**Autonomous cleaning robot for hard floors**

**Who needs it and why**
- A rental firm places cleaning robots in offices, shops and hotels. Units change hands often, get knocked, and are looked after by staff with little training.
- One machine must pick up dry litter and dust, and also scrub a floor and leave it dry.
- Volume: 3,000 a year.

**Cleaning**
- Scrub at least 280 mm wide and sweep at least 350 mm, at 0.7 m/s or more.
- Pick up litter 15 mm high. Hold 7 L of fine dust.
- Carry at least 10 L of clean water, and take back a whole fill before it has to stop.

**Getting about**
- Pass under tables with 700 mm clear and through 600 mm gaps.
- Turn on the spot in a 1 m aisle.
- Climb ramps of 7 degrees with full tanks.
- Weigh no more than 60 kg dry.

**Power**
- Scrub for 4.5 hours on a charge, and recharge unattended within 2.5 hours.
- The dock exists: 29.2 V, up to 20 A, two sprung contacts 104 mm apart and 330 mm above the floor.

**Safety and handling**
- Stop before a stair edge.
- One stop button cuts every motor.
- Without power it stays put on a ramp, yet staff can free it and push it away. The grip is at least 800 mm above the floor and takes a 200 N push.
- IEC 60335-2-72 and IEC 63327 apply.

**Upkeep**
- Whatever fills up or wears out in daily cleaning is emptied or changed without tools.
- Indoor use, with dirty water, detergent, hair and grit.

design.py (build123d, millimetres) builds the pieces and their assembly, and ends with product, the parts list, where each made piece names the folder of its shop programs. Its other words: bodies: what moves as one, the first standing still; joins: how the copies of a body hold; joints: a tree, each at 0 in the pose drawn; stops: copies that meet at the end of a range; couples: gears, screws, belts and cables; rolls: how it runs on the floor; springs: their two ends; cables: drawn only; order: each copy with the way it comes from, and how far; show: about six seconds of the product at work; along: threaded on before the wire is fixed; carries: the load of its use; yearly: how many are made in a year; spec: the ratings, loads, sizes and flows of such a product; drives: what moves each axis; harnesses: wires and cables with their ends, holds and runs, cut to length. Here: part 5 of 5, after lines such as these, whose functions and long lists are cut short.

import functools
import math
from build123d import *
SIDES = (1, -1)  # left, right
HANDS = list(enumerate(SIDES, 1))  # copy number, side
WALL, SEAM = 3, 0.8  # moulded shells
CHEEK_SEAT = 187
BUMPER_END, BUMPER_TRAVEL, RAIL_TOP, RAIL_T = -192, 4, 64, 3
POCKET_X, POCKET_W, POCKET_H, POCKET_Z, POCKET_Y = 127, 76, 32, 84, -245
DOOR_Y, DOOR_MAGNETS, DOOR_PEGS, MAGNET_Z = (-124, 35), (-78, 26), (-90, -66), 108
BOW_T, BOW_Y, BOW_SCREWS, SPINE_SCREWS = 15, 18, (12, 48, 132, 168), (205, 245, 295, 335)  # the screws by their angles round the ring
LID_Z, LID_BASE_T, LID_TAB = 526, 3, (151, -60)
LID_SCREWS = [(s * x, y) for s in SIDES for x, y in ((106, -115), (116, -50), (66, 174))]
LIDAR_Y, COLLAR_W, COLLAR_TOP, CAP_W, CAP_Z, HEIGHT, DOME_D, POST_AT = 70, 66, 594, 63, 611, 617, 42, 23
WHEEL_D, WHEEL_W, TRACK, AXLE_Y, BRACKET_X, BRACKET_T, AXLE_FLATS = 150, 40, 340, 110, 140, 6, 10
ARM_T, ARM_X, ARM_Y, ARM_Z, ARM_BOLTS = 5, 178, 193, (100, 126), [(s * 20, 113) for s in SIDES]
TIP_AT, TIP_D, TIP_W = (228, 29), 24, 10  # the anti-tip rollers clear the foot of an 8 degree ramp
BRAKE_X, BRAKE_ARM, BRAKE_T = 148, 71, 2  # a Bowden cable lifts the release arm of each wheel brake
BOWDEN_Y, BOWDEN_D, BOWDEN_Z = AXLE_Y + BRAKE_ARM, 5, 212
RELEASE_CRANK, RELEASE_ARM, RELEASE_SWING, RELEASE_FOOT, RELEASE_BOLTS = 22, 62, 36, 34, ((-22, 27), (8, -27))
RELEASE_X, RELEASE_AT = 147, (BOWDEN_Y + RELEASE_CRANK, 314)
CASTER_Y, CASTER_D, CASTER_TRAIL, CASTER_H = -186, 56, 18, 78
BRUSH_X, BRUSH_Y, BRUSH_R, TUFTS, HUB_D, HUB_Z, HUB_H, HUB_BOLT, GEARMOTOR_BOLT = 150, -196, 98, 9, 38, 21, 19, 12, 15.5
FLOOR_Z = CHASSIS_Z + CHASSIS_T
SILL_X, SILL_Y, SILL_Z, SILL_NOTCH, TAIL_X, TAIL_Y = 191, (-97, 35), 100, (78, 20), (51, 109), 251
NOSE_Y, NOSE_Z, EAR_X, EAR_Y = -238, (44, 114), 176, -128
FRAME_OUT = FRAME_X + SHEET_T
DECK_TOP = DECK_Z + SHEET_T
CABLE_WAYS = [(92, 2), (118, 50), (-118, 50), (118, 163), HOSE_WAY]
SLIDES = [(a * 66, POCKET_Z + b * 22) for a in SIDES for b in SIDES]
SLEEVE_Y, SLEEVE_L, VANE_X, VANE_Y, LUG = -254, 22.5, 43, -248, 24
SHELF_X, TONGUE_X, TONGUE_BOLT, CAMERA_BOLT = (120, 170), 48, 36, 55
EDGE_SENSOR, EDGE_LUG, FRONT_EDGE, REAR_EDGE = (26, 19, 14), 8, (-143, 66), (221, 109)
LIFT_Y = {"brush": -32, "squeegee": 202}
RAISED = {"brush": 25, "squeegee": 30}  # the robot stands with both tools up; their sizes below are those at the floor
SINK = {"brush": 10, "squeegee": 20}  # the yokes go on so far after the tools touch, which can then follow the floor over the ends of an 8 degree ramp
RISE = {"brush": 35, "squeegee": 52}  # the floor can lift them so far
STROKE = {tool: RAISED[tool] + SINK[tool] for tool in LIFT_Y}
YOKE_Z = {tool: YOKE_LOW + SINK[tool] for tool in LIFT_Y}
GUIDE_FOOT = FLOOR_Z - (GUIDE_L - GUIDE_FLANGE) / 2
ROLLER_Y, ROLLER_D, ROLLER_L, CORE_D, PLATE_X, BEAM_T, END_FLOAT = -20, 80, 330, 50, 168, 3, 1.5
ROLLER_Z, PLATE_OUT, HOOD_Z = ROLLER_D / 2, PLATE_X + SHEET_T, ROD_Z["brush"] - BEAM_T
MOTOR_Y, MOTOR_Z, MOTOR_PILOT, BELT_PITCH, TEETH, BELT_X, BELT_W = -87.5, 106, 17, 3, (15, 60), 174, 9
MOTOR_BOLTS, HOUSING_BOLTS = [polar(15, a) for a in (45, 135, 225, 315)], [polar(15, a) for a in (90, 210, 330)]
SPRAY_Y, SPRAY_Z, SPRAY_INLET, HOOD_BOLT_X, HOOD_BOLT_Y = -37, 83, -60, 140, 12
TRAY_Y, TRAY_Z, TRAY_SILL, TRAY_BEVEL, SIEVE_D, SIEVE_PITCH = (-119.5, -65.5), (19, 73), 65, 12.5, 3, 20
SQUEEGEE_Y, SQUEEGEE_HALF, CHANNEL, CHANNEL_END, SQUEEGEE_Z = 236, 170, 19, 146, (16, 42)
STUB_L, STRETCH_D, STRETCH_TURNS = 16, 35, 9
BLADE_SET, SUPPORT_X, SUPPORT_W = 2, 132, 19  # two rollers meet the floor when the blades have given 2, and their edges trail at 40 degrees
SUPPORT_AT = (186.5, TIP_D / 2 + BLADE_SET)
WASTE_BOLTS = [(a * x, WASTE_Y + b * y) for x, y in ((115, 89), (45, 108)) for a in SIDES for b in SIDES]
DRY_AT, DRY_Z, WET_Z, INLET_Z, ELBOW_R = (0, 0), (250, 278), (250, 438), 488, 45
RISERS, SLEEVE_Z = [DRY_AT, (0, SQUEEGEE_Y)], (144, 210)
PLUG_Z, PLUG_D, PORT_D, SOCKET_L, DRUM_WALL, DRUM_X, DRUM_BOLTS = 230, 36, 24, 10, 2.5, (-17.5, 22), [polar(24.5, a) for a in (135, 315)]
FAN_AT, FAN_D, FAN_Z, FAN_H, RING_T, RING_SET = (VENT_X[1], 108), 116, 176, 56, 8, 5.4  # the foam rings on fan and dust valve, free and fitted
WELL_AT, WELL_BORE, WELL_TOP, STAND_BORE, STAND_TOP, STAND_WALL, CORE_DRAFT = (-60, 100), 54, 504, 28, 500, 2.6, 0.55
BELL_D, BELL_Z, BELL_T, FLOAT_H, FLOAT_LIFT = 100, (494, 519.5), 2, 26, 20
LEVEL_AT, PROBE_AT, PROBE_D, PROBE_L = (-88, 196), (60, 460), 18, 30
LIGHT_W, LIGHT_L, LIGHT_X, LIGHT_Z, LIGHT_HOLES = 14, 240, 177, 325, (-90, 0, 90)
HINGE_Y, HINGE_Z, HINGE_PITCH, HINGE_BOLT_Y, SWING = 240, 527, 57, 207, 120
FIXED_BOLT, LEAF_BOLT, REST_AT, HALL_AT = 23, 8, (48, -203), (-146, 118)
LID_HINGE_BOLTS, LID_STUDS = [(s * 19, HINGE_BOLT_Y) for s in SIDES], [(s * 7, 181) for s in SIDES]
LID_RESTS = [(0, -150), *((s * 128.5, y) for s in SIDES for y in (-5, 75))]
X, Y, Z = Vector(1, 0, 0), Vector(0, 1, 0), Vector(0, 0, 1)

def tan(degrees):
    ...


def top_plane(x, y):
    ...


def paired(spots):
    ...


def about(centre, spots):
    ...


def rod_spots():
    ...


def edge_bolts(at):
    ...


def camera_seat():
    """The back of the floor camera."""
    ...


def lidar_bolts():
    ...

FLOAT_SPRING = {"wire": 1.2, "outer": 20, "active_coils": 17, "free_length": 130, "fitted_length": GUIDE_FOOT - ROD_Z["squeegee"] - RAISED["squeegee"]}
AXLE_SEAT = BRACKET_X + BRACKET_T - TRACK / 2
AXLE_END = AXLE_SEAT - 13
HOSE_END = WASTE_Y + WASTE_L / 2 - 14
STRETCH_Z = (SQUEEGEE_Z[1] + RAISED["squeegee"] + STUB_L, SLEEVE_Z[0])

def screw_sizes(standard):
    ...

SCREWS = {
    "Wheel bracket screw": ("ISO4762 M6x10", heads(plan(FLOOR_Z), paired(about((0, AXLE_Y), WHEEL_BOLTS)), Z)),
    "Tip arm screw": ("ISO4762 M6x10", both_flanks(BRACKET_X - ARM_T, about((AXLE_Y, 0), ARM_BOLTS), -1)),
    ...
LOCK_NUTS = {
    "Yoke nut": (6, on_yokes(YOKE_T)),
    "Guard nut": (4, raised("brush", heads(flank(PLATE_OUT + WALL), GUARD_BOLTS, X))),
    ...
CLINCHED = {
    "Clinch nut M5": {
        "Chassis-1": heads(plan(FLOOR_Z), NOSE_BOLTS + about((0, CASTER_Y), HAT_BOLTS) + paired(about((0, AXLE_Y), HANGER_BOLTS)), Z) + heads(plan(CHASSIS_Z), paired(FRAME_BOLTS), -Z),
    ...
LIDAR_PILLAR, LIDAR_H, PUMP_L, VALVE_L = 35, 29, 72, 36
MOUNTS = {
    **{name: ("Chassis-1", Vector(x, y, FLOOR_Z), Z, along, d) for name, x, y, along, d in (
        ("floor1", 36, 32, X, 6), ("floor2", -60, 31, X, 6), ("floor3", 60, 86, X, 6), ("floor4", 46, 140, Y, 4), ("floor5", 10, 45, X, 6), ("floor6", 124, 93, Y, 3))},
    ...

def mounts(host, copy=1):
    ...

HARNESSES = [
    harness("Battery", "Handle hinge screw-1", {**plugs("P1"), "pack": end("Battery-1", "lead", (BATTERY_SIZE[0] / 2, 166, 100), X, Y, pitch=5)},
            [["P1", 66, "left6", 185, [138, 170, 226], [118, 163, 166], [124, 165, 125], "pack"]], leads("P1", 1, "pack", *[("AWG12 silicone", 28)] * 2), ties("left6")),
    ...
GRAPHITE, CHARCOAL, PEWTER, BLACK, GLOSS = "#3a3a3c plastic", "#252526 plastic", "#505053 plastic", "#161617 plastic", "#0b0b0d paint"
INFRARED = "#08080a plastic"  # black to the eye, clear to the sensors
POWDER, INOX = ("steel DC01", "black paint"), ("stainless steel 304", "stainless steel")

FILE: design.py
MADE = {
    ("PC-ABS", CHARCOAL): ("Front panel", "Rear shell", "Pod"),
    ("PC-ABS", GRAPHITE): ("Shoulder shell", "Left side shell", "Right side shell", "Handle"),
    ("PC-ABS", PEWTER): ("Lid",),
    ("PC-ABS", "#77777f plastic"): ("Lidar collar", "Lidar cap"),
    ("PC-ABS", BLACK): ("Bumper", "Left pod panel", "Right pod panel", "Left service door", "Right service door", "Rear skirt", "Belt guard", "Roller cap"),
    ("PC", GLOSS): ("Gloss band", "Camera fascia"),
    ("PC", "#6478ff plastic"): ("Left light strip", "Right light strip"),
    ("acrylic", "clear"): ("Lamp window",),
    ("acrylic", INFRARED): ("Camera window", "Middle window", "Corner window"),
    ("rubber EPDM", "#30312f rubber"): ("Bumper rail", "Sweeping lip", "Hood seal", "End seal", "Filler funnel"),
    ("rubber NR", "#a8352b rubber"): ("Front blade", "Rear blade"),
    ("foam", "black foam"): ("Foam pad", "Tank gasket", "Lid gasket", "Fan gasket", "Riser gasket"),
    ("PP-GF30", "#70757b plastic"): ("Waste tank",),
    ("PP", BLACK): ("Debris tray", "Separator bell", "Shut off float"),
    ("HDPE", "#dfe6ea plastic"): ("Clean tank",),
    ("PP-GF30", BLACK): ("Brush hood", "Squeegee body"),
    ("PC V0", BLACK): ("Contact carrier",),
    ("PVC", "#8a8f94 plastic"): ("Dust riser", "Water riser", "Riser sleeve", "Overflow pipe", "Suction valve"),
    ("acetal (POM)", "white plastic"): ("Suction valve plug",),
    ("mild steel S235", POWDER[1]): ("Chassis", "Caster bracket"),
    ("structural steel S355", POWDER[1]): ("Nose bracket", "Hinge crossbar"),  # S355MC, which bends on one thickness
    POWDER: ("Battery hanger", "Battery cradle", "Left side frame", "Right side frame", "Camera bracket", "Handle spine"),
    ("mild steel S235", "zinc steel"): ("Wheel bracket", "Lift yoke", "Left tip arm", "Right tip arm"),
    INOX: ("Top deck", "Deck beam", "Drive plate", "Idle plate", "Squeegee carrier", "Front clamp strip", "Rear clamp strip", "Float spring", "Bumper spring"),
    ("stainless steel 303", "stainless steel"): ("Bumper sleeve", "Drive shaft", "Idler stub", "Frame tie"),
    ("steel C45", "chrome"): ("Guide rod", "Squeegee rod"),
    ("stainless steel 303", "blackened steel"): ("Tray rail",),
    ("aluminium 5052-H32", "aluminium"): ("Lid base", "Drip shield"),
    ("aluminium 6061-T6", "black anodised"): ("Bearing housing", "Brush hub", "Handle bow"),
    ("copper", "nickel"): ("Charging contact",),
    ("FR4", "green plastic"): ("Control board", "Power board", "Light board"),
}


def thread(d, start, end, male=False, pitch=None):
    return {"male": male, "d": d, "pitch": pitch or {3: 0.5, 4: 0.7, 5: 0.8, 6: 1, 8: 1.25, 12: 1.75}[d], "from": list(start), "to": list(end)}


def taps(d, spots, z0, z1):
    return [thread(d, (x, y, z0), (x, y, z1)) for x, y in spots]


def stud(d, z0, z1, pitch=None):
    return [thread(d, (0, 0, z0), (0, 0, z1), True, pitch)]


def unit(name, grams, material="ABS", finish=BLACK, threads=()):
    return {"bought": name, "grams": grams, "material": material, "finish": finish, **({"threads": list(threads)} if threads else {})}


def pillar(d, length, male=0):
    ends = (stud(d, 0, -male) if male else taps(d, [(0, 0)], 0, 3 * d)) + taps(d, [(0, 0)], length, length - 3 * d)
    return unit(f"hexagon spacer M{d}x{length}, {'male and ' * bool(male)}female", round(0.02 * d * d * length), "free-cutting steel 11SMnPb30", "zinc steel", ends)


STEEL, ALLOY, RUBBER = ("mild steel S235", "zinc steel"), ("aluminium 6061-T6", "aluminium"), ("rubber EPDM", "black rubber")
TEMPERED = ("alloy steel 42CrMo4", "black paint")
HUB_MOTOR = "brushless hub motor 24 V 120 W, 5 N m, with Hall sensors, 1024-line encoder, spring-applied 6 N m brake with a release arm for a cable, and 150 x 40 PU tyre"
CASTER = "stainless ball-race swivel castor 56 mm with threshold rollers, 60 kg"
GEARMOTOR = "sealed 37 mm gear motor 24 V 12 W, 30:1, 170 rpm, with suppression capacitors"
JACK = {tool: f"self-locking worm screw linear actuator 24 V 8 W, 150 N, {stroke} mm stroke, with potentiometer, limit switches and suppression capacitors" for tool, stroke in STROKE.items()}
ROLLER_MOTOR = "brushless motor 42 mm, 24 V 100 W, 0.25 N m, 3500 rpm, with driver and Hall sensors"
FAN = "brushless wet and dry vacuum motor 24 V 250 W, 15 kPa, 20000 rpm, with driver"
CAMERA = "colour and depth camera with fill lamp, USB 5 V 3 W"
LIDAR = "2D lidar 360 degrees, 25 m, USB 5 V 2 W"
KEYPAD = "sealed keypad with two keys, three 2 V 2 mA lamps on one feed, and a common return"
TIP_ROLLER = "stud roller 24 x 10 with POM tyre, M6"
VALVE_ACTUATOR = "sealed 37 mm quarter-turn gear actuator 24 V 3 W, 1.5 N m, returns when unpowered, with limit switches and suppression capacitors"
RELEASE = "two-position control lever for two Bowden cables, 14 mm of pull, with a detent at each end"
HANDLE_HINGE = "locking torque hinge of quenched and tempered steel, with a 16 mm pin: 3 N m of friction, a detent at 0, locks at 120 degrees against 80 N m; its release button stays in until the hinge turns"
LID_HINGE, BAG = "torque hinge 6 N m, with a strap leaf and two M4 studs", "nonwoven dust bag 8 L with rubber collar"
LUGS, STRAP_Z = taps(3, [(0, s * LUG) for s in SIDES], 0, -5), LID_Z - LID_BASE_T - HINGE_Z
BOUGHT = {
    "Hub motor stator": unit(HUB_MOTOR, 1485, *STEEL, stud(12, AXLE_SEAT, AXLE_END)),
    "Hub motor brake": unit(HUB_MOTOR, 300, *STEEL),
    "Hub motor brake arm": unit(HUB_MOTOR, 15, *STEEL),
    "Brake release housing": unit(RELEASE, 50, "PA6-GF30"),
    "Brake release lever": unit(RELEASE, 30, STEEL[0], "#e0b020 plastic"),
    "Cable adjuster": unit("Bowden cable adjuster M6 with lock nut", 5, *STEEL, stud(6, 0, -12)),
    "Hub motor rotor": unit(HUB_MOTOR, 1100, ALLOY[0], "dark grey paint"),
    "Tyre": unit(HUB_MOTOR, 300, "rubber", "black rubber"),
    **{f"{name} roller stud": unit(TIP_ROLLER, 8, *INOX, stud(6, 0, -ARM_T)) for name in ("Tip", "Support")},
    **{f"{name} roller": unit(TIP_ROLLER, 6, "acetal (POM)") for name in ("Tip", "Support")},
    "Caster plate": unit(CASTER, 150, *INOX),
    "Caster fork": unit(CASTER, 170, INOX[0], "blackened steel"),
    "Caster wheel": unit(CASTER, 70, "PA6", GRAPHITE),
    "Caster side roller": unit(CASTER, 30, "PA6"),
    "Battery": unit("LiFePO4 battery 25.6 V 40 Ah, IP67, with protection board (BMS), 40 A fuse and thermistor", 9000, finish="#23364f plastic"),
    "Brush gearmotor": unit(GEARMOTOR, 200, *STEEL, taps(3, [(0, s * GEARMOTOR_BOLT) for s in SIDES], 0, 6)),
    "Brush gearmotor shaft": unit(GEARMOTOR, 20, *INOX),
    "Side brush": unit("side brush 196 mm, nine nylon tufts in a soft push-on cup", 25, "TPE"),
    "Brush peg": unit("stainless dowel pin ISO 2338, 4 x 12", 1, *INOX),
    "Headlamp": unit("sealed LED lamp 12 V 2 W", 35, "PC", "#c9c7c2 plastic", LUGS),
    "Range sensor": unit("time-of-flight range sensor 5 V 0.3 W, CAN", 12, threads=LUGS),
    "Drop sensor": unit("time-of-flight range sensor 5 V 0.3 W, CAN, short range, angled lens", 12, threads=LUGS),
    "Edge sensor": unit("sealed infrared cliff sensor 5 V 0.15 W, CAN", 8, threads=taps(3, edge_bolts((0, 0)), 0, EDGE_SENSOR[2])),
    "Side sensor": unit("wall-following range sensor 5 V 0.3 W, CAN", 10, finish=GLOSS),
    "Bumper switch": unit("slotted optical switch 5 V", 4, threads=taps(3, [(0, 16)], 0, -8)),
    "Bumper bush": unit("flanged polymer bush 8 x 10 x 7.5", 1, "acetal (POM)", "#d8d2b0 plastic"),
    "Guide bearing": unit("stainless double linear ball bushing with centre flange LMHC16LUU, 16 x 28 x 70", 190, *INOX),
    **{f"{tool.title()} lift actuator": unit(JACK[tool], 230, *ALLOY) for tool in JACK},
    **{f"{tool.title()} lift ram": unit(JACK[tool], 50, *INOX, stud(6, YOKE_Z[tool] - FLOOR_Z, YOKE_Z[tool] - FLOOR_Z + 13)) for tool in JACK},
    "Spray bar": unit("spray bar 310 mm with six jets", 25, "PP", "white plastic", taps(4, paired([(HOOD_BOLT_X, 0)]), HOOD_Z - WALL - SPRAY_Z, -1.5)),
    "Spray elbow": unit("push-in elbow 8 to 6 mm", 5, "acetal (POM)"),
    "Roller motor": unit(ROLLER_MOTOR, 560, ALLOY[0], "black paint", taps(3, MOTOR_BOLTS, 0, -6)),
    "Roller motor rotor": unit(ROLLER_MOTOR, 220, *STEEL),
    "Motor pulley": unit("flanged pulley HTD 3M, 15 teeth, D bore 5", 4, *ALLOY),
    "Roller pulley": unit("pulley HTD 3M, 60 teeth, bore 8", 62, *ALLOY, [thread(4, (27, 0, BELT_W / 2), (4, 0, BELT_W / 2))]),
    "Belt": unit("toothed belt HTD 306-3M-9", 8, "rubber CR", "black rubber"),
    "Roller brush": unit("roller brush 80 x 330, nylon bristles on a PP core", 380, "PA6", CHARCOAL),
    "Wiper cuff": unit("wiper cuff 32 to 28 mm", 7, *RUBBER),
    "Pipe grommet": unit("pipe grommet 32 mm for a 36 mm hole", 3, *RUBBER),
    "Cable grommet": unit("open grommet for a 22 mm hole", 2, *RUBBER),
    "Deck grommet": unit("oval grommet 32 x 17 for sheet of 2", 1, *RUBBER),
    "Lid grommet": unit("oval grommet 32 x 17 for sheet of 3", 1, *RUBBER),
    "Cable bush": unit("cable bush for a 12 mm hole", 1, *RUBBER),
    "Outlet grommet": unit("pipe grommet 16 mm for a 20 mm hole", 2, *RUBBER),
    "Overflow grommet": unit("pipe grommet 25 mm for a 30 mm hole", 3, *RUBBER),
    "Squeegee hose": {**unit("PU stretch hose 28 mm on a spring wire helix, 30 to 150 long between cuffs of 28 and 32", 35, "TPU", "black rubber"), "flexible": True},
    "Float stop": unit("rubber ring 60 x 6", 5, *RUBBER),
    "Inlet elbow": unit("rubber elbow 38 mm", 20, *RUBBER),
    "Valve actuator": unit(VALVE_ACTUATOR, 110, "PA6-GF30"),  # the control shuts the path that is not in use
    "Valve actuator shaft": unit(VALVE_ACTUATOR, 20, *INOX),
    "Valve O-ring": unit("O-ring 32 x 2, EPDM", 0.4, *RUBBER),
    "Deck seal": unit("self-adhesive closed-cell EPDM foam tape 6 x 5, 1300 long", 7, "foam", "black foam"),
    "Tank buffer": unit("self-adhesive foam buffer 20 x 5", 0.3, "foam", "black foam"),
    "Drain elbow": unit("90 degree hose barb elbow 20 mm", 9, "PP"),
    "Drain sleeve": unit("EPDM hose 20 x 26, 39 long", 10, *RUBBER),
    "Drain hose": unit("PU suction hose 20 x 26 with a steel helix, least bend radius 30, 390 long", 85, "TPU", "black rubber"),
    "Drain hose holder": unit("spring tool clip 25 mm", 4, "stainless spring steel 301", INOX[1]),
    "Drain hose clip": unit("worm drive hose clip DIN 3017, 20 to 32 x 9", 14, *INOX),
    "Drain plug": unit("expanding hose plug 20 mm with wing nut and tether", 12, "TPE", "#e0b020 plastic"),
    "Fan housing": unit(FAN, 800, "PA6-GF30"),
    "Fan impeller": unit(FAN, 200, *ALLOY),
    "Exhaust muffler": unit("acoustic foam duct 50 x 25 x 90 with a sealed skin", 15, "foam", "dark grey foam"),
    "Fan mount": unit("rubber bobbin mount 15 x 8, two M4 studs", 5, "rubber NR", "black rubber", stud(4, 0, -5) + stud(4, 8, 18)),
    "Filler cap": unit("vented push-in tank cap 40 mm", 14, "TPE", "#2f6fd0 plastic"),
    "Water strainer": unit("tank outlet elbow 16 mm with mesh strainer, 6 mm push-in", 18, "acetal (POM)", "white plastic"),
    "Water pump": unit("solenoid water pump 24 V 12 W, 0.4 L/min", 220, "PA6-GF30"),
    "Water valve": unit("solenoid valve 24 V 4 W, normally closed, 6 mm push-in", 90, "PA6-GF30", "white plastic"),
    "Level sensor": unit("self-adhesive capacitive level sensor 5 V", 10, finish="white plastic"),
    "Level probe": unit("capacitive level switch M18x1, 5 V", 20, threads=stud(PROBE_D, 0, PROBE_L, 1)),
    "Probe nut": unit("panel nut M18x1", 2, "PA6", threads=[thread(PROBE_D, (0, 0, 0), (0, 0, 4), pitch=1)]),
    "Suction hose": unit("formed suction hose elbow 32 mm", 60, *RUBBER),
    "Waste basket": unit("slotted strainer basket 44 x 62 with a 38 mm spigot", 22, "PP", "#e0b020 plastic"),
    "Air filter": unit("washable water-repellent pleated filter cartridge 50 x 236, 0.14 m2, E11", 70, "PP", "white plastic"),
    "Dust bag": unit(BAG, 52, "fabric", "#e8e4d8 fabric"),
    "Bag collar": unit(BAG, 8, *RUBBER),
    "Computer": unit("fanless navigation computer 12 V 20 W", 480, *ALLOY),
    "Wheel driver": unit("two-channel hub motor servo driver 24 V, 15 A a channel, CAN, with two brake outputs", 420, ALLOY[0], "black paint"),
    "Speaker": unit("boxed speaker 4 ohm 3 W", 30),
    "Forward camera": unit(CAMERA, 110, finish=GLOSS, threads=taps(3, paired([(CAMERA_BOLT, 0)]), 0, 6)),
    "Fill lamp lens": unit(CAMERA, 2, "PC", "#e6e0d4 plastic"),
    "Depth sensor lens": unit(CAMERA, 2, "PC", "#4f8496 plastic"),
    "Floor camera": unit("slim stereo depth camera, USB 5 V 2 W", 30, threads=taps(3, paired([(TONGUE_BOLT, -2)]), 0, 6)),
    "Handle hinge base": unit(HANDLE_HINGE, 210, *TEMPERED, taps(6, paired([(FIXED_BOLT, HINGE_BOLT_Y - HINGE_Y)]), DECK_TOP - HINGE_Z, DECK_TOP - HINGE_Z + 8)),
    "Handle hinge leaf": unit(HANDLE_HINGE, 170, *TEMPERED),
    "Handle hinge button": unit(HANDLE_HINGE, 10, INOX[0], "black paint"),
    "Lid hinge base": unit(LID_HINGE, 60, INOX[0], "black paint"),
    "Lid hinge leaf": unit(LID_HINGE, 60, INOX[0], "black paint", [thread(4, (x, y - HINGE_Y, STRAP_Z), (x, y - HINGE_Y, STRAP_Z + 10), True) for x, y in LID_STUDS]),
    "Handle rest": unit("self-adhesive rubber buffer 16 x 9", 2, *RUBBER),
    "Handle switch": unit("Hall switch M8, 5 V", 6, threads=stud(8, 0, -18)),
    "Keypad": unit(KEYPAD, 5, finish=GLOSS),
    "Thumb key": unit(KEYPAD, 0.2, finish="#c8c8c8 plastic"),
    "Keypad lamp": unit(KEYPAD, 0.001, "PC", "#9a9a9a plastic"),
    "Touch screen": unit("7 inch touch screen 1024 x 600 with cover glass, USB-C 5 V 3 W", 230, "glass", "#15151c paint"),
    "Stop button": unit("emergency stop button 16 mm, latching, two normally closed contacts 3 A", 25, finish="#d42a18 plastic", threads=stud(16, 0, -12, 1)),
    "Main switch": unit("latching push switch 16 mm, 30 V 5 A, IP65", 15, *INOX, stud(16, 0, -12, 1)),
    **{name: unit("panel nut M16x1", 2, "PA6", threads=[thread(16, (0, 0, 0), (0, 0, 4), pitch=1)]) for name in ("Stop button nut", "Main switch nut")},
    "Tie mount": unit("self-adhesive cable tie mount 13 x 13", 0.4, "PA6", "white plastic"),
    "Lidar": unit(LIDAR, 110, threads=taps(3, about((0, -LIDAR_Y), lidar_bolts()), 0, 7)),
    "Lidar window": unit(LIDAR, 40, "PC", "#0d1840 paint"),
    "Light board pillar": pillar(3, LIGHT_X - FRAME_OUT),
    "Shell pillar": pillar(4, CHEEK_SEAT - FRAME_OUT),
    "Lidar pillar": pillar(3, LIDAR_PILLAR, 5),
    "Lidar seal": unit("bonded sealing washer M3, stainless with an EPDM lip", 0.2, *INOX),  # these screws lie inside the lid gasket
    "Tank washer": unit("large washer DIN 9021, 3.2 x 9 x 0.8", 0.3, *INOX),
    "Bumper washer": unit("large washer DIN 9021, 4.3 x 12 x 1", 0.8, *INOX),
    "Rod washer": unit("large washer DIN 440, 6.6 x 22 x 2", 5.4, *INOX),
    **{name: {"bought": standard} for name, standard in {
        "Axle nut": "ISO4035 M12", "Switch nut": "ISO4035 M8", "Set screw": "ISO4026 M4x16", "Drive pin": "ISO2338 4x24",
        "Bearing outer ring": "BEARING 608", "Bearing inner ring": "BEARING 608", "Knob insert": "INSERT M5x8", "Blade insert": "INSERT M3x4", "Boss insert": "INSERT M4x8", "Door magnet": "MAGNET 10x3", "Handle magnet": "MAGNET 6x2",
        "Clinch nut M5": "CLINCH M5", "Clinch nut M4": "CLINCH M4", "Clinch stud M4": "STUD M4x12", "Clinch stud M3": "STUD M3x10", "Board standoff": "STANDOFF M3x10", "Tank standoff": "STANDOFF M3x8",
        "Lid rest": "FOOT 10x4", "Lid buffer": "FOOT 10x2"}.items()},  # the bearings are stainless and sealed, and what is clinched into stainless sheet is of the hardened grade
    **{name: {"bought": f"ISO10511 M{d}", "finish": "stainless steel"} for name, (d, _) in LOCK_NUTS.items()},
    **{name: unit(standard, round(0.09 * screw_sizes(standard)[1] ** 3), *INOX, stud(screw_sizes(standard)[1], 0, -screw_sizes(standard)[2])) if "thumb" in standard else {"bought": standard, "finish": "stainless steel"}
       for name, (standard, _) in SCREWS.items()},
}


def each(name, *numbers):
    """Names of copies: those numbered, or all of a set of screws or nuts."""
    return [f"{name}-{k}" for k in numbers or range(1, len((SCREWS | LOCK_NUTS)[name][1]) + 1)]


def first(count, name):
    return each(name, *range(1, count + 1))


def ones(*names):
    return [f"{name}-1" for name in names]


def put(copies, way=None, travel=60):
    return {"put": [copies] if isinstance(copies, str) else copies, **({"from": list(way), "travel": travel} if way else {})}


def lead(copies, *moves):
    return {"put": copies, "path": [list(move) for move in moves]}


def drive(name, *numbers):
    """The steps that put in a set of screws or nuts."""
    standard, places = (SCREWS | LOCK_NUTS)[name]
    return by_ways({f"{name}-{k}": places[k - 1][1] for k in numbers or range(1, len(places) + 1)}, screw_sizes(standard)[2] + 2 if name in SCREWS else 12)


def by_ways(copies, travel):
    """One step for all the copies that come the same way."""
    ways = {}
    for copy, way in copies.items():
        ways.setdefault(tuple(way), []).append(copy)
    return [put(names, way, travel) for way, names in ways.items()]


def hardware(sheet):
    """What is clinched into a sheet, and the way that each comes from: nuts from their own side, studs and standoffs from behind."""
    found = {}
    for name, sheets in CLINCHED.items():
        ways = [(host, way) for host, places in sheets.items() for _, way in places]
        found |= {f"{name}-{k}": way if "nut" in name else -way for k, (host, way) in enumerate(ways, 1) if host == sheet}
    return found


def clinch(sheet):
    return [put(sheet), *by_ways(hardware(sheet), 14)]


def fit(sheet, way, travel=60):
    """A sheet gets its nuts and studs on the press, and is then put in."""
    return [group(sheet.lower(), *clinch(sheet)), put(f"@{sheet.lower()}", way, travel)]


def group(name, *steps):
    return {"group": name, "steps": list(steps)}


def joint(name, kind, on, at, axis, limits=None, **more):
    return {"name": name, "type": kind, "on": on, "moves": name, "at": list(at), "axis": list(axis), **({"range": limits} if limits else {}), **more}


def rod_ends(*numbers):
    return [copy for name in ("Rod foot screw", "Rod washer", "Rod head screw") for copy in each(name, *numbers)]


def bowden(side, s):
    """A brake's cable: the sheath from the lever's housing to the adjuster in the chassis, and the wire from the lever's crank to the brake's arm."""
    def point(x, z, way=-Z, body="chassis"):
        return [body, [x, BOWDEN_Y, z], list(way)]
    start, crank = 4 * s - RELEASE_X, RELEASE_AT[1] - RELEASE_CRANK * tan(RELEASE_SWING / 2)
    across = [point(x, BOWDEN_Z, X) for x in (-106, 114)] if s > 0 else []
    sheath = [point(start, RELEASE_AT[1] - RELEASE_FOOT), point(start, 246), *across, point(s * BRAKE_X, FLOOR_Z + 10)]
    wire = [point(2 * s - RELEASE_X, crank, body="brake release"), *sheath, point(s * BRAKE_X, WHEEL_D / 2 + 5, body=f"{side} brake arm")]
    return [{"d": BOWDEN_D, "finish": "black rubber", "through": sheath}, {"d": 1.5, "finish": "stainless steel", "through": wire}]


VALVES = ("dust valve", "water valve")
PANES = [*first(2, "Lamp window"), *first(2, "Corner window"), "Middle window-1"]
INSERTS = first(len(BOW_SCREWS + SPINE_SCREWS) + len(LID_SCREWS), "Boss insert")
BLADE_INSERTS = {f"Blade insert-{k}": way for k, (_, way) in enumerate(SCREWS["Blade screw"][1], 1)}
HANDLE_INSERTS, LID_INSERTS = INSERTS[:-len(LID_SCREWS)], INSERTS[-len(LID_SCREWS):]
ORDER = [
    *clinch("Chassis-1"), put(mounts("Chassis")[:6], Z), put(mounts("Chassis")[6:], -Z),
    put(each("Range sensor", 4, 5), -Y, 30), *drive("Rear sensor screw"),
    put(first(4, "Guide bearing"), Z),
    put(first(2, "Pipe grommet") + first(len(CABLE_WAYS), "Cable grommet"), Z),
    *(put(ones(f"{tool} lift actuator", f"{tool} lift ram"), Z) for tool in ("Brush", "Squeegee")), *drive("Jack fixing screw"),
    *(step for k, s in HANDS for step in (*fit(f"Battery hanger-{k}", -Z, 170), put(mounts("Battery hanger", k), X * s, 25))), *drive("Hanger screw"),
    *(step for k, s in HANDS for step in (
        group(f"wheel {k}", put(f"Wheel bracket-{k}"), put([f"{name}-{k}" for name in ("Hub motor stator", "Hub motor brake", "Hub motor brake arm", "Hub motor rotor", "Tyre")], X * s), put(f"Axle nut-{k}", -X * s),
              put(f"{'Left' if s > 0 else 'Right'} tip arm-1", -X * s), *drive("Tip arm screw", 2 * k - 1, 2 * k), put([f"Tip roller stud-{k}", f"Tip roller-{k}"], X * s),
              put(f"Edge sensor-{k + 2}", -X * s), *drive("Rear edge screw", 2 * k - 1, 2 * k)),
        put(f"@wheel {k}", -Z, 170))),
    *drive("Wheel bracket screw"),
    *fit("Caster bracket-1", -Z, 100), *drive("Caster bracket screw"),
    put(ones("Caster plate", "Caster fork", "Caster wheel") + first(2, "Caster side roller"), -Z), lead(each("Caster screw", 1, 2), -Z * 12, X * 60), lead(each("Caster screw", 3, 4), -Z * 12, -X * 60),
    group("bumper", put("Bumper-1"), put("Bumper rail-1", -Y, 100), put("Gloss band-1", Z), put(PANES, -Y)),
    group("nose", put("Nose bracket-1"), put(first(4, "Bumper bush"), -Y), put(mounts("Nose bracket"), Y, 130), *(put(f"Edge sensor-{k}", X * s) for k, s in HANDS), *drive("Front edge screw"),
          put(first(2, "Headlamp") + first(3, "Range sensor") + first(2, "Drop sensor") + first(2, "Bumper switch"), Y, 130),
          *(put([f"Brush gearmotor-{k}", f"Brush gearmotor shaft-{k}"], Z, 150) for k in (1, 2)), *drive("Sensor screw"),
          put(first(2, "Brush hub"), -Z), put(first(4, "Brush peg"), -Z), put(first(2, "Set screw"), X, 18),
          put("Left pod panel-1", X), put("Right pod panel-1", -X),
          *(put(f"{name}-{k}", X * s) for name in ("Side sensor", "Pod") for k, s in HANDS), *drive("Pod screw"),
          put(first(4, "Bumper spring"), -Y), put(first(4, "Bumper sleeve"), -Y), put("@bumper", -Y, 100), put(first(4, "Bumper washer"), Y), *drive("Bumper screw")),
    put("@nose", -Z, 170), *drive("Nose screw", 1, 2, 3), *drive("Nose screw", 4, 5),
    group("roller bearing", put("Bearing housing-1"), *(put([f"Bearing outer ring-{k}", f"Bearing inner ring-{k}"], X) for k in (1, 2)), put("Drive shaft-1", -X), put("Drive pin-1", Y)),
    group("lip", put("Tray rail-2"), put("Sweeping lip-1", X, 340)),
    group("brush deck", *clinch("Deck beam-1"), put(first(2, "Guide rod"), Z), *drive("Rod foot screw", 1, 2),
          put("Brush hood-1", -Z, 100), *drive("Hood screw"), put("Spray bar-1", -Z, 100), *drive("Spray bar screw"), put("Spray elbow-1", Z),
          *fit("Drive plate-1", X), *fit("Idle plate-1", -X), *drive("Beam screw"), put("Tray rail-1", -Z), put("@lip", -Z), *drive("Tray rail screw"),
          put("Hood seal-1", -Z), put("End seal-1", -X),
          put("@roller bearing", -X, 380), lead(ones("Roller motor", "Roller motor rotor"), -X * 20, Z * 60), *drive("Roller drive screw"),
          put(ones("Motor pulley", "Roller pulley"), X), put("Set screw-3", Y, 30), put("Belt-1", X), put("Belt guard-1", X), *drive("Guard nut")),
    *(step for k, riser in enumerate(ones("Dust riser", "Water riser"), 1) for step in (
        group(f"plug {k}", put(f"Suction valve plug-{k}"), put(f"Valve O-ring-{k}", X)),
        group(f"riser {k}", put(f"Suction valve-{k}"), put(f"Riser sleeve-{k}", -Z), put(riser, Z), put(f"@plug {k}", X),
              put([f"Valve actuator-{k}", f"Valve actuator shaft-{k}"], X), *drive("Valve screw", 2 * k - 1, 2 * k)),
        put(f"@riser {k}", Z))),
    put("Riser gasket-1", Z), put("Wiper cuff-1", -Z, 160), put("@brush deck", -Z, 250),
    group("carrier", put("Squeegee carrier-1"), put(first(2, "Squeegee rod"), Z), *drive("Rod foot screw", 3, 4), put(first(2, "Float spring"), Z, 200),
          *(put([f"Support roller stud-{k}", f"Support roller-{k}"], -X * s, 30) for k, s in HANDS)),
    put("@carrier", -Z, 270),
    *drive("Guide screw"),  # the bushes are screwed down with the rods in them, and so take their pitch
    put(first(2, "Lift yoke"), Z), put(first(2, "Yoke nut") + first(4, "Rod washer"), Z), *drive("Rod head screw"),
    put(first(3, "Fan mount"), Z), put(ones("Fan housing", "Fan impeller"), Z), *drive("Fan nut"), put("Exhaust muffler-1", Y, 100), put("Fan gasket-1", Z),
    group("battery", put("Battery cradle-1"), put("Foam pad-1", Z, 150), put("Battery-1", Z, 150)),
    put("Foam pad-2", -Z, 170), put("@battery", -Z, 170), *drive("Cradle screw"),
    *fit("Left side frame-1", Z), *fit("Right side frame-1", Z), *drive("Frame screw"), put("Frame tie-1", Z, 240), put(each("Frame tie", 2, 4), Z, 80), *drive("Frame tie screw", 1, 2, 4, 5, 6, 8),
    put(mounts("Left side frame"), X), put(mounts("Right side frame"), -X), put(first(2, "Tank buffer"), -X), put(each("Tank buffer", 3, 4), X),
    put(first(3, "Light board pillar") + first(4, "Shell pillar"), X), put(each("Light board pillar", 4, 5, 6) + each("Shell pillar", 5, 6, 7, 8), -X),
    put(ones("Control board", "Power board", "Water pump", "Water valve", "Speaker", "Level sensor", "Level probe"), X), put(ones("Computer", "Wheel driver") + ["Speaker-2"], -X),
    put(first(2, "Cable adjuster"), Z, 20), put(ones("Brake release housing", "Brake release lever"), -X),
    put("Probe nut-1", -X), put("Probe nut-2", X), *drive("Board screw"), *drive("Unit nut"), *drive("Speaker nut"),
    group("clean tank", put("Clean tank-1"), put("Outlet grommet-1", X), put("Overflow grommet-1", -Z), put("Overflow pipe-1", -Z, 330)),
    put("Foam pad-3", Z, 360), put("@clean tank", Z, 360), put("Water strainer-1", X), put("Frame tie-3", Z), *drive("Frame tie screw", 3, 7),
    put("Front panel-1", -Y, 200), *drive("Front panel screw"),
    put("Light board-1", X), put("Light board-2", -X), *drive("Light board screw"),
    *(step for k in (1, 2) for step in (
        group(f"contact {k}", put(f"Contact carrier-{k}"), put(f"Charging contact-{k}", Y), *drive("Contact screw", 2 * k - 1, 2 * k), *drive("Contact nut", 2 * k - 1, 2 * k),
              *drive("Terminal screw", k), *drive("Terminal nut", k)),
        put(f"@contact {k}", Y))),
    *drive("Carrier screw"),
    group("waste tank", put("Waste tank-1"), put("Drain sleeve-1", -Z), put(first(2, "Drain hose clip"), -Z), put("Drain elbow-1", -Z), put("Tank gasket-1", Z), *fit("Top deck-1", Z),
          put(first(len(WASTE_BOLTS), "Tank washer"), -Z), *drive("Tank screw"),
          put("Deck seal-1", Z), put(ones("Lid gasket", "Handle switch") + first(2, "Handle rest") + first(len(LID_RESTS), "Lid rest") + first(2, "Deck grommet"), Z), put("Switch nut-1", -Z)),
    put("Hinge crossbar-1", Z, 80), *drive("Crossbar screw"), put("Filler funnel-1", Z), put("@waste tank", Z, 360), *drive("Deck screw"), put("Cable bush-1", Z),
    put("Suction hose-1", Y, 100), group("basket", put("Inlet elbow-1"), put("Waste basket-1", X)), lead(["@basket"], -Y * 25, Z * 100),  # the hose is bent over its riser
    *(put(copy, Z, 260) for copy in ones("Float stop", "Shut off float", "Air filter", "Separator bell", "Filler cap")),
    put(ones("Dust bag", "Bag collar"), Z, 280), put("Drip shield-1", X), *drive("Shield nut"),
    group("shoulder", *clinch("Camera bracket-1"), put("Floor camera-1", camera_seat().z_dir), put(ones("Forward camera", "Fill lamp lens") + first(2, "Depth sensor lens"), -Y), *drive("Camera screw"),
          put("Shoulder shell-1", -Y, 260), *drive("Shoulder shell screw"), group("fascia", put("Camera fascia-1"), put("Camera window-1", -Y)), put("@fascia", -Y)),
    put("@shoulder", -Y, 280), *drive("Camera bracket screw"),
    group("lid top", put("Lid-1"), put(LID_INSERTS, -Z), put("Touch screen-1", top_plane(0, 0).z_dir), put(ones("Stop button", "Main switch"), top_plane(0, 0).z_dir),
          put(ones("Stop button nut", "Main switch nut"), -top_plane(0, 0).z_dir), put("Lidar collar-1", Z), put("Lidar cap-1", Z)),
    group("lid", put(ones("Lidar", "Lidar window")), put(first(4, "Lidar pillar"), -Z), put("Lid base-1", -Z), put(mounts("Lid base") + first(2, "Lid grommet") + first(2, "Lid buffer"), Z),
          put(first(4, "Lidar seal"), -Z), *drive("Lidar screw"), put(ones("Lid hinge base", "Lid hinge leaf"), -Z), *drive("Lid leaf nut"), put("@lid top", Z, 100), *drive("Lid screw")),
    put("@lid", Z), *drive("Lid hinge screw"),
    group("spine", put("Handle spine-1"), put("Handle bow-1", Z), put(mounts("Handle bow"), Z),
          *(put([f"Handle hinge {part}-{k}" for part in ("base", "leaf", "button")], -Z) for k in (1, 2)), *drive("Handle leaf screw")),
    group("handle", put("Handle-1"), put(HANDLE_INSERTS, -Z), put(["Keypad-1", *first(2, "Thumb key"), *first(3, "Keypad lamp")], -Y), put("@spine", -Z), *drive("Bow screw"), *drive("Spine screw"), put("Handle magnet-1", -Z)),
    put("@handle", Z, 100), *drive("Handle hinge screw"),
    group("back", put("Rear shell-1"), put("Drain hose holder-1", Y), *drive("Holder screw"), *drive("Holder nut")), put("@back", Y, 280), *drive("Rear shell screw"),
    {**put("Drain hose-1"), "in_place": "threaded"}, {**put("Drain hose clip-3"), "along": "Drain hose-1"},
    {**put("Drain plug-1"), "along": "Drain hose-1"},  # with the hose's end tilted out of its holder
    *(step for side, s in zip(("Left", "Right"), SIDES) for step in (
        group(f"{side} side", put(f"{side} side shell-1"), put(f"{side} light strip-1", -X * s)), put(f"@{side} side", X * s))),

    *drive("Side shell screw"),
    group("idler", put("Idler stub-1"), put(["Bearing outer ring-3", "Bearing inner ring-3"], -X)),  # the bearing goes on by its inner ring, and then into the cap by its outer ring
    group("roller", put("Roller cap-1"), put("End seal-2", X), put("@idler", X), put("Roller brush-1", X)),
    put("@roller", -X, 400), *drive("Cap thumb screw"),
    group("squeegee", put("Squeegee body-1"), put(first(2, "Knob insert"), Z), *by_ways(BLADE_INSERTS, 8), put("Front blade-1", -Y), put("Rear blade-1", Y),
          put("Front clamp strip-1", -Y), put("Rear clamp strip-1", Y), *drive("Blade screw"), *drive("Squeegee knob")),
    put("@squeegee", Y, 100), put("Squeegee hose-1", Y),  # the hose is squeezed short between its two spigots
    group("skirt", put("Rear skirt-1"), put(each("Door magnet", 5, 6), -Y)), put("@skirt", Y, 100),
    put("Debris tray-1", -X, 380), put("Side brush-1", -Z),
    *(step for side, s, k in zip(("Left", "Right"), SIDES, (1, 3)) for step in (
        group(f"{side} door", put(f"{side} service door-1"), put(each("Door magnet", k, k + 1), -X * s)), put(f"@{side} door", X * s))),
]

product = {
    "name": "Phantas floor cleaning robot",
    "yearly": 3000,
    "pieces": {**{name: {"folder": name.lower().replace(" ", "_"), "material": material, "finish": finish} for (material, finish), names in MADE.items() for name in names}, **BOUGHT},
    "bodies": {
        "chassis": ["Chassis-1"],
        **{f"{side} wheel": [f"{name}-{k}" for name in ("Hub motor rotor", "Tyre")] for k, side in enumerate(("left", "right"), 1)},
        **{f"{side} tip roller": [f"Tip roller-{k}"] for k, side in enumerate(("left", "right"), 1)},
        **{f"{side} support roller": [f"Support roller-{k}"] for k, side in enumerate(("left", "right"), 1)},
        **{f"{side} brake arm": [f"Hub motor brake arm-{k}"] for k, side in enumerate(("left", "right"), 1)},
        "brake release": ["Brake release lever-1"],
        "caster swivel": ["Caster fork-1"],
        "caster wheel": ["Caster wheel-1", *first(2, "Caster side roller")],  # the side rollers turn by themselves
        "left brush hub": ones("Brush gearmotor shaft", "Brush hub", "Set screw") + first(2, "Brush peg"),
        "side brush": ["Brush gearmotor shaft-2", "Brush hub-2", "Set screw-2", "Side brush-1", *each("Brush peg", 3, 4)],
        "bumper": ones("Bumper", "Gloss band", "Bumper rail") + PANES + [c for name in ("Bumper sleeve", "Bumper washer", "Bumper screw") for c in first(4, name)],
        "brush lift": ones("Brush lift ram", "Lift yoke", "Yoke nut"),
        "brush float": ones("Deck beam", "Drive plate", "Idle plate", "Brush hood", "Spray bar", "Spray elbow", "Sweeping lip", "Hood seal", "Roller motor", "Belt", "Belt guard", "Bearing housing", "Roller cap")
        + rod_ends(1, 2) + first(2, "Guide rod") + first(2, "Tray rail") + first(2, "End seal") + first(3, "Bearing outer ring") + [c for sheet in ones("Deck beam", "Drive plate", "Idle plate") for c in hardware(sheet)]
        + [c for name in ("Beam screw", "Tray rail screw", "Spray bar screw", "Hood screw", "Roller drive screw", "Guard nut", "Cap thumb screw") for c in each(name)],
        "roller": ones("Drive shaft", "Drive pin", "Roller pulley", "Roller brush", "Idler stub") + ["Set screw-3"] + first(3, "Bearing inner ring"),
        "roller motor": ones("Roller motor rotor", "Motor pulley"),
        "tray": ["Debris tray-1"],
        "door": ["Right service door-1", *each("Door magnet", 3, 4)],
        "squeegee lift": ["Squeegee lift ram-1", "Lift yoke-2", "Yoke nut-2"],
        "squeegee float": ones("Squeegee carrier", "Squeegee body", "Front blade", "Rear blade", "Front clamp strip", "Rear clamp strip") + first(2, "Support roller stud")
        + rod_ends(3, 4) + first(2, "Squeegee rod") + first(2, "Knob insert") + list(BLADE_INSERTS) + each("Squeegee knob") + each("Blade screw"),
        "fan": ["Fan impeller-1"],
        **{valve: [f"{name}-{k}" for name in ("Valve actuator shaft", "Suction valve plug", "Valve O-ring")] for k, valve in enumerate(VALVES, 1)},
        "shut off": ["Shut off float-1"],
        "handle": ones("Handle", "Handle spine", "Handle bow", "Keypad", "Handle magnet") + first(2, "Thumb key") + first(3, "Keypad lamp") + first(2, "Handle hinge leaf")
        + each("Bow screw") + each("Spine screw") + each("Handle leaf screw") + HANDLE_INSERTS + mounts("Handle bow"),
        "lid": ones("Lid", "Lid base", "Lid hinge leaf", "Touch screen", "Stop button", "Stop button nut", "Main switch", "Main switch nut", "Lidar", "Lidar window", "Lidar collar", "Lidar cap") + first(2, "Lid buffer") + first(2, "Lid grommet")
        + first(4, "Lidar pillar") + first(4, "Lidar seal") + each("Lid screw") + each("Lidar screw") + each("Lid leaf nut") + LID_INSERTS + mounts("Lid base"),
    },
    "joins": [
        *([a, b, "glue"] for a, b in (  # on windows, screen, foam, buffers and tie mounts it is adhesive tape
            ones("Bumper rail", "Bumper"), ones("Gloss band", "Bumper"), *((c, "Bumper-1") for c in PANES),
            ones("Side sensor", "Left pod panel"), ("Side sensor-2", "Right pod panel-1"), ones("Camera fascia", "Shoulder shell"), ones("Camera window", "Camera fascia"),
            ones("Left light strip", "Left side shell"), ones("Right light strip", "Right side shell"), ones("Touch screen", "Lid"), ones("Lidar collar", "Lid"), ones("Lidar cap", "Lidar collar"),
            ones("Keypad", "Handle"), ones("Handle magnet", "Handle spine"), *((c, "Lid base-1") for c in first(2, "Lid buffer")),
            *((c, "Top deck-1") for c in ("Lid gasket-1", "Deck seal-1", *first(2, "Handle rest"), *first(len(LID_RESTS), "Lid rest"))),
            ones("Foam pad", "Battery cradle"), *((c, "Chassis-1") for c in each("Foam pad", 2, 3)), ones("Level sensor", "Left side frame"),
            *((f"Tank buffer-{k}", f"{'Left' if k < 3 else 'Right'} side frame-1") for k in range(1, 5)),
            *((f"Door magnet-{k}", f"{'Left' if k < 3 else 'Right'} service door-1") for k in range(1, 5)), *((c, "Rear skirt-1") for c in each("Door magnet", 5, 6)),
            ones("Exhaust muffler", "Fan housing"), ones("Fan gasket", "Fan housing"), ones("Filler funnel", "Top deck"), ones("End seal", "Drive plate"), ("End seal-2", "Roller cap-1"), ones("Motor pulley", "Roller motor rotor"),
            ones("Dust riser", "Suction valve"), ("Water riser-1", "Suction valve-2"), *((f"Riser sleeve-{k}", f"Suction valve-{k}") for k in (1, 2)),
            *((f"Tie mount-{k}", mount[0]) for k, mount in enumerate(MOUNTS.values(), 1)))),
        *([a, b, "press"] for a, b in (
            *((c, "Nose bracket-1") for c in first(4, "Bumper bush")), *((c, "Bearing housing-1") for c in first(2, "Bearing outer ring")), ("Bearing outer ring-3", "Roller cap-1"),
            *((c, "Drive shaft-1") for c in ("Drive pin-1", *first(2, "Bearing inner ring"))), ("Bearing inner ring-3", "Idler stub-1"),  # bushes, outer rings and pins are drawn at their nominal size
            *((f"Brush peg-{k}", f"Brush hub-{(k + 1) // 2}") for k in range(1, 5)),
            *((c, sheet) for sheet in dict.fromkeys(s for sheets in CLINCHED.values() for s in sheets) for c in hardware(sheet)),  # clinched
            *((c, "Squeegee body-1") for c in (*first(2, "Knob insert"), *BLADE_INSERTS)), *((c, "Handle-1") for c in HANDLE_INSERTS), *((c, "Lid-1") for c in LID_INSERTS))),  # knurled, and set hot
        *([a, b, "press"] for a, b in (  # pushed on by hand, and pulled off again for service
            ones("Spray elbow", "Spray bar"), ("Sweeping lip-1", "Tray rail-2"), ("Side brush-1", "Brush hub-2"), ones("Cable bush", "Hinge crossbar"), ("Squeegee hose-1", "Riser sleeve-2"),
            *((f"Riser sleeve-{k}", f"Pipe grommet-{k}") for k in (1, 2)), ones("Riser sleeve", "Wiper cuff"),
            ones("Float stop", "Waste tank"), ones("Air filter", "Waste tank"), ones("Separator bell", "Air filter"), ones("Bag collar", "Waste tank"),
            ones("Drain sleeve", "Waste tank"), ones("Drain elbow", "Drain sleeve"), ones("Drain hose", "Drain elbow"),
            ones("Suction hose", "Water riser"), ones("Inlet elbow", "Suction hose"), ones("Waste basket", "Inlet elbow"), ones("Drain plug", "Drain hose"), ones("Filler cap", "Filler funnel"),
            ones("Outlet grommet", "Clean tank"), ones("Water strainer", "Outlet grommet"), ones("Overflow grommet", "Clean tank"), ones("Overflow pipe", "Overflow grommet"))),
        ["Hood seal-1", "Brush hood-1", "snap"], *([c, "Drain sleeve-1", "clamp"] for c in first(2, "Drain hose clip")), *([c, "Drain hose-1", "clamp"] for c in ("Drain hose clip-3", "Drain hose holder-1")),
        *([c, "Chassis-1", "magnet"] for c in each("Door magnet", 1, 2, 5, 6)),
    ],
    "joints": [
        *(joint(f"{side} wheel", "hinge", "chassis", (s * TRACK / 2, AXLE_Y, WHEEL_D / 2), X) for side, s in zip(("left", "right"), SIDES)),
        *(joint(f"{side} tip roller", "hinge", "chassis", (s * ARM_X, *TIP_AT), X) for side, s in zip(("left", "right"), SIDES)),
        joint("brake release", "hinge", "chassis", (-RELEASE_X, *RELEASE_AT), -X, [0, RELEASE_SWING], holds_by=ones("Brake release housing", "Brake release lever")),
        *(joint(f"{side} brake arm", "hinge", "chassis", (s * BRAKE_X, AXLE_Y, WHEEL_D / 2), X, [0, 12]) for side, s in zip(("left", "right"), SIDES)),
        joint("caster swivel", "hinge", "chassis", (0, CASTER_Y, 66), Z),
        joint("caster wheel", "hinge", "caster swivel", (0, CASTER_Y + CASTER_TRAIL, CASTER_D / 2), X),
        joint("side brush", "hinge", "chassis", (-BRUSH_X, BRUSH_Y, NOSE_Z[0]), Z),
        joint("left brush hub", "hinge", "chassis", (BRUSH_X, BRUSH_Y, NOSE_Z[0]), -Z),
        joint("bumper", "slide", "chassis", (0, NOSE_Y, POCKET_Z), Y, [0, BUMPER_TRAVEL]),  # it also rocks on its four springs
        *(joint(f"{tool} lift", "slide", "chassis", (0, y, FLOOR_Z), Z, [-STROKE[tool], 0]) for tool, y in LIFT_Y.items()),
        *(joint(f"{tool} float", "slide", f"{tool} lift", (0, y, YOKE_Z[tool] + RAISED[tool]), Z, [0, SINK[tool] + RISE[tool]], after={f"{tool} lift": -STROKE[tool]}, holds_by="load")
          for tool, y in LIFT_Y.items()),  # the floor moves them
        *(joint(f"{side} support roller", "hinge", "squeegee float", (s * SUPPORT_X, SUPPORT_AT[0], SUPPORT_AT[1] + RAISED["squeegee"]), X) for side, s in zip(("left", "right"), SIDES)),
        joint("roller", "hinge", "brush float", (0, ROLLER_Y, ROLLER_Z + RAISED["brush"]), -X),
        joint("roller motor", "hinge", "brush float", (PLATE_X, MOTOR_Y, MOTOR_Z + RAISED["brush"]), -X),
        joint("door", "slide", "chassis", (-SILL_X, DOOR_PEGS[0], MAGNET_Z), -X, [0, 420], loose=True),  # pulled off its magnets and laid aside, as the left one can be
        joint("tray", "slide", "brush float", (0, sum(TRAY_Y) / 2, TRAY_Z[0] + RAISED["brush"]), -X, [0, 370], comes_out=True, after={"door": 420}),
        joint("fan", "hinge", "chassis", (*FAN_AT, FAN_Z + 20), Z),
        *(joint(valve, "hinge", "chassis", (*at, PLUG_Z), X, [0, 90]) for valve, at in zip(VALVES, RISERS)),
        joint("shut off", "slide", "chassis", (*WELL_AT, BELL_Z[0] - FLOAT_LIFT), Z, [0, FLOAT_LIFT], holds_by="load"),
        joint("handle", "hinge", "chassis", (0, HINGE_Y, HINGE_Z), -X, [0, SWING], holds_by=ones("Handle hinge base", "Handle hinge leaf")),  # friction between the ends, a lock at each end
        joint("lid", "hinge", "chassis", (0, HINGE_Y, HINGE_Z), -X, [0, SWING], holds_by=ones("Lid hinge base", "Lid hinge leaf"), after={"handle": SWING}),
    ],
    "stops": [
        {"joint": "bumper", "at": BUMPER_TRAVEL, "between": ones("Bumper", "Nose bracket")},
        *({"joint": f"{tool} float", "at": 0, "between": [f"Rod washer-{2 * k}", f"Lift yoke-{k}"]} for k, tool in enumerate(LIFT_Y, 1)),
        {"joint": "brush float", "at": SINK["brush"] + RISE["brush"], "between": ones("Deck beam", "Brush lift ram")},
        {"joint": "handle", "at": SWING, "between": ones("Handle hinge leaf", "Handle hinge base")},
        {"joint": "lid", "at": SWING, "between": ones("Lid buffer", "Handle spine")},
    ],
    "couples": [
        {"follows": "roller motor", "drive": "roller", "between": ones("Motor pulley", "Roller pulley"), "belt": "Belt-1"},
        *({"follows": f"{side} brake arm", "drive": "brake release", "ratio": RELEASE_CRANK / BRAKE_ARM, "cable": True} for side in ("left", "right")),
    ],
    "cables": [cable for side, s in zip(("left", "right"), SIDES) for cable in bowden(side, s)],
    "springs": [
        *({"copy": f"Bumper spring-{k}", "from": ["chassis", [x, NOSE_Y - 1, z]], "to": ["bumper", [x, SLEEVE_Y + 2, z]]} for k, (x, z) in enumerate(SLIDES, 1)),
        *({"copy": f"Float spring-{k}", "from": ["squeegee float", [*at, GUIDE_FOOT - FLOAT_SPRING["fitted_length"]]], "to": ["chassis", [*at, GUIDE_FOOT]]} for k, at in enumerate(rod_spots()[2:], 1)),
        {"copy": "Squeegee hose-1", "from": ["squeegee float", [0, SQUEEGEE_Y, STRETCH_Z[0] - STUB_L + 1]], "to": ["chassis", [0, SQUEEGEE_Y, STRETCH_Z[1] + STUB_L]]},  # its helix stretches end to end
    ],
    "drives": [
        *({"joint": f"{side} wheel", "by": [f"Hub motor stator-{k}", f"Hub motor rotor-{k}"], "rated": 5, "peak": 10, "speed": 612, "brake": True} for k, side in enumerate(("left", "right"), 1)),
        *({"joint": name, "by": [f"Brush gearmotor-{k}", f"Brush gearmotor shaft-{k}"], "rated": 0.3, "peak": 0.9, "speed": 1020} for k, name in enumerate(("left brush hub", "side brush"), 1)),
        {"joint": "roller", "by": ones("Roller motor", "Roller motor rotor"), "rated": 0.95, "peak": 2, "speed": 4500},  # 0.25 N m through the 4:1 belt, less 5%
        *({"joint": f"{tool} lift", "by": ones(f"{tool.title()} lift actuator", f"{tool.title()} lift ram"), "rated": 150, "peak": 250, "speed": 10, "brake": True} for tool in LIFT_Y),
        {"joint": "fan", "by": ones("Fan housing", "Fan impeller"), "rated": 0.1, "peak": 0.2, "speed": 120000},
        *({"joint": valve, "by": [f"Valve actuator-{k}", f"Valve actuator shaft-{k}"], "rated": 1.5, "peak": 2, "speed": 20} for k, valve in enumerate(VALVES, 1)),
    ],
    "rolls": {"along": [0, -1, 0], "wheels": [["left wheel", "Tyre-1"], ["right wheel", "Tyre-2"], ["caster wheel", "Caster wheel-1"]]},
    "carries": [{"on": ["Clean tank-1"], "newtons": 113}, {"on": ["Waste tank-1"], "newtons": 103}],
    "harnesses": HARNESSES,
    "order": ORDER,
    "show": [
        {"move": {"roll": 150}, "light": True, "seconds": 0.7},
        {"move": {"brush lift": -STROKE["brush"], "brush float": SINK["brush"], "water valve": 90}, "seconds": 0.7},
        {"move": {"roll": 700, "roller": 2880, "side brush": 1440, "left brush hub": 1440, "fan": 7200}, "seconds": 2.2, "steady": True},
        {"move": {"squeegee lift": -STROKE["squeegee"], "squeegee float": SINK["squeegee"], "water valve": 0, "dust valve": 90}, "seconds": 0.7},
        {"move": {"handle": SWING}, "seconds": 1},
        {"move": {"lid": 100}, "seconds": 0.9},
    ],
    "spec": {"size": [None, 540, HEIGHT], "grams": 48000, "volts": 25.6, "watts": 225, "run_hours": 4.5,
             "loads": [{"joint": "handle", "newtons": 200}],
             "flows": [{"of": "water", "in": [0, SQUEEGEE_Y, SQUEEGEE_Z[1] + RAISED["squeegee"]], "out": [0, HOSE_END + 2, INLET_Z], "open": {"water valve": 0}, "shut": {"water valve": 90}, "bore": 22},
                       {"of": "air", "in": [*DRY_AT, HOOD_Z + RAISED["brush"]], "out": [*DRY_AT, STAND_TOP - 4], "open": {"dust valve": 0}, "shut": {"dust valve": 90}, "bore": 22}]},
}
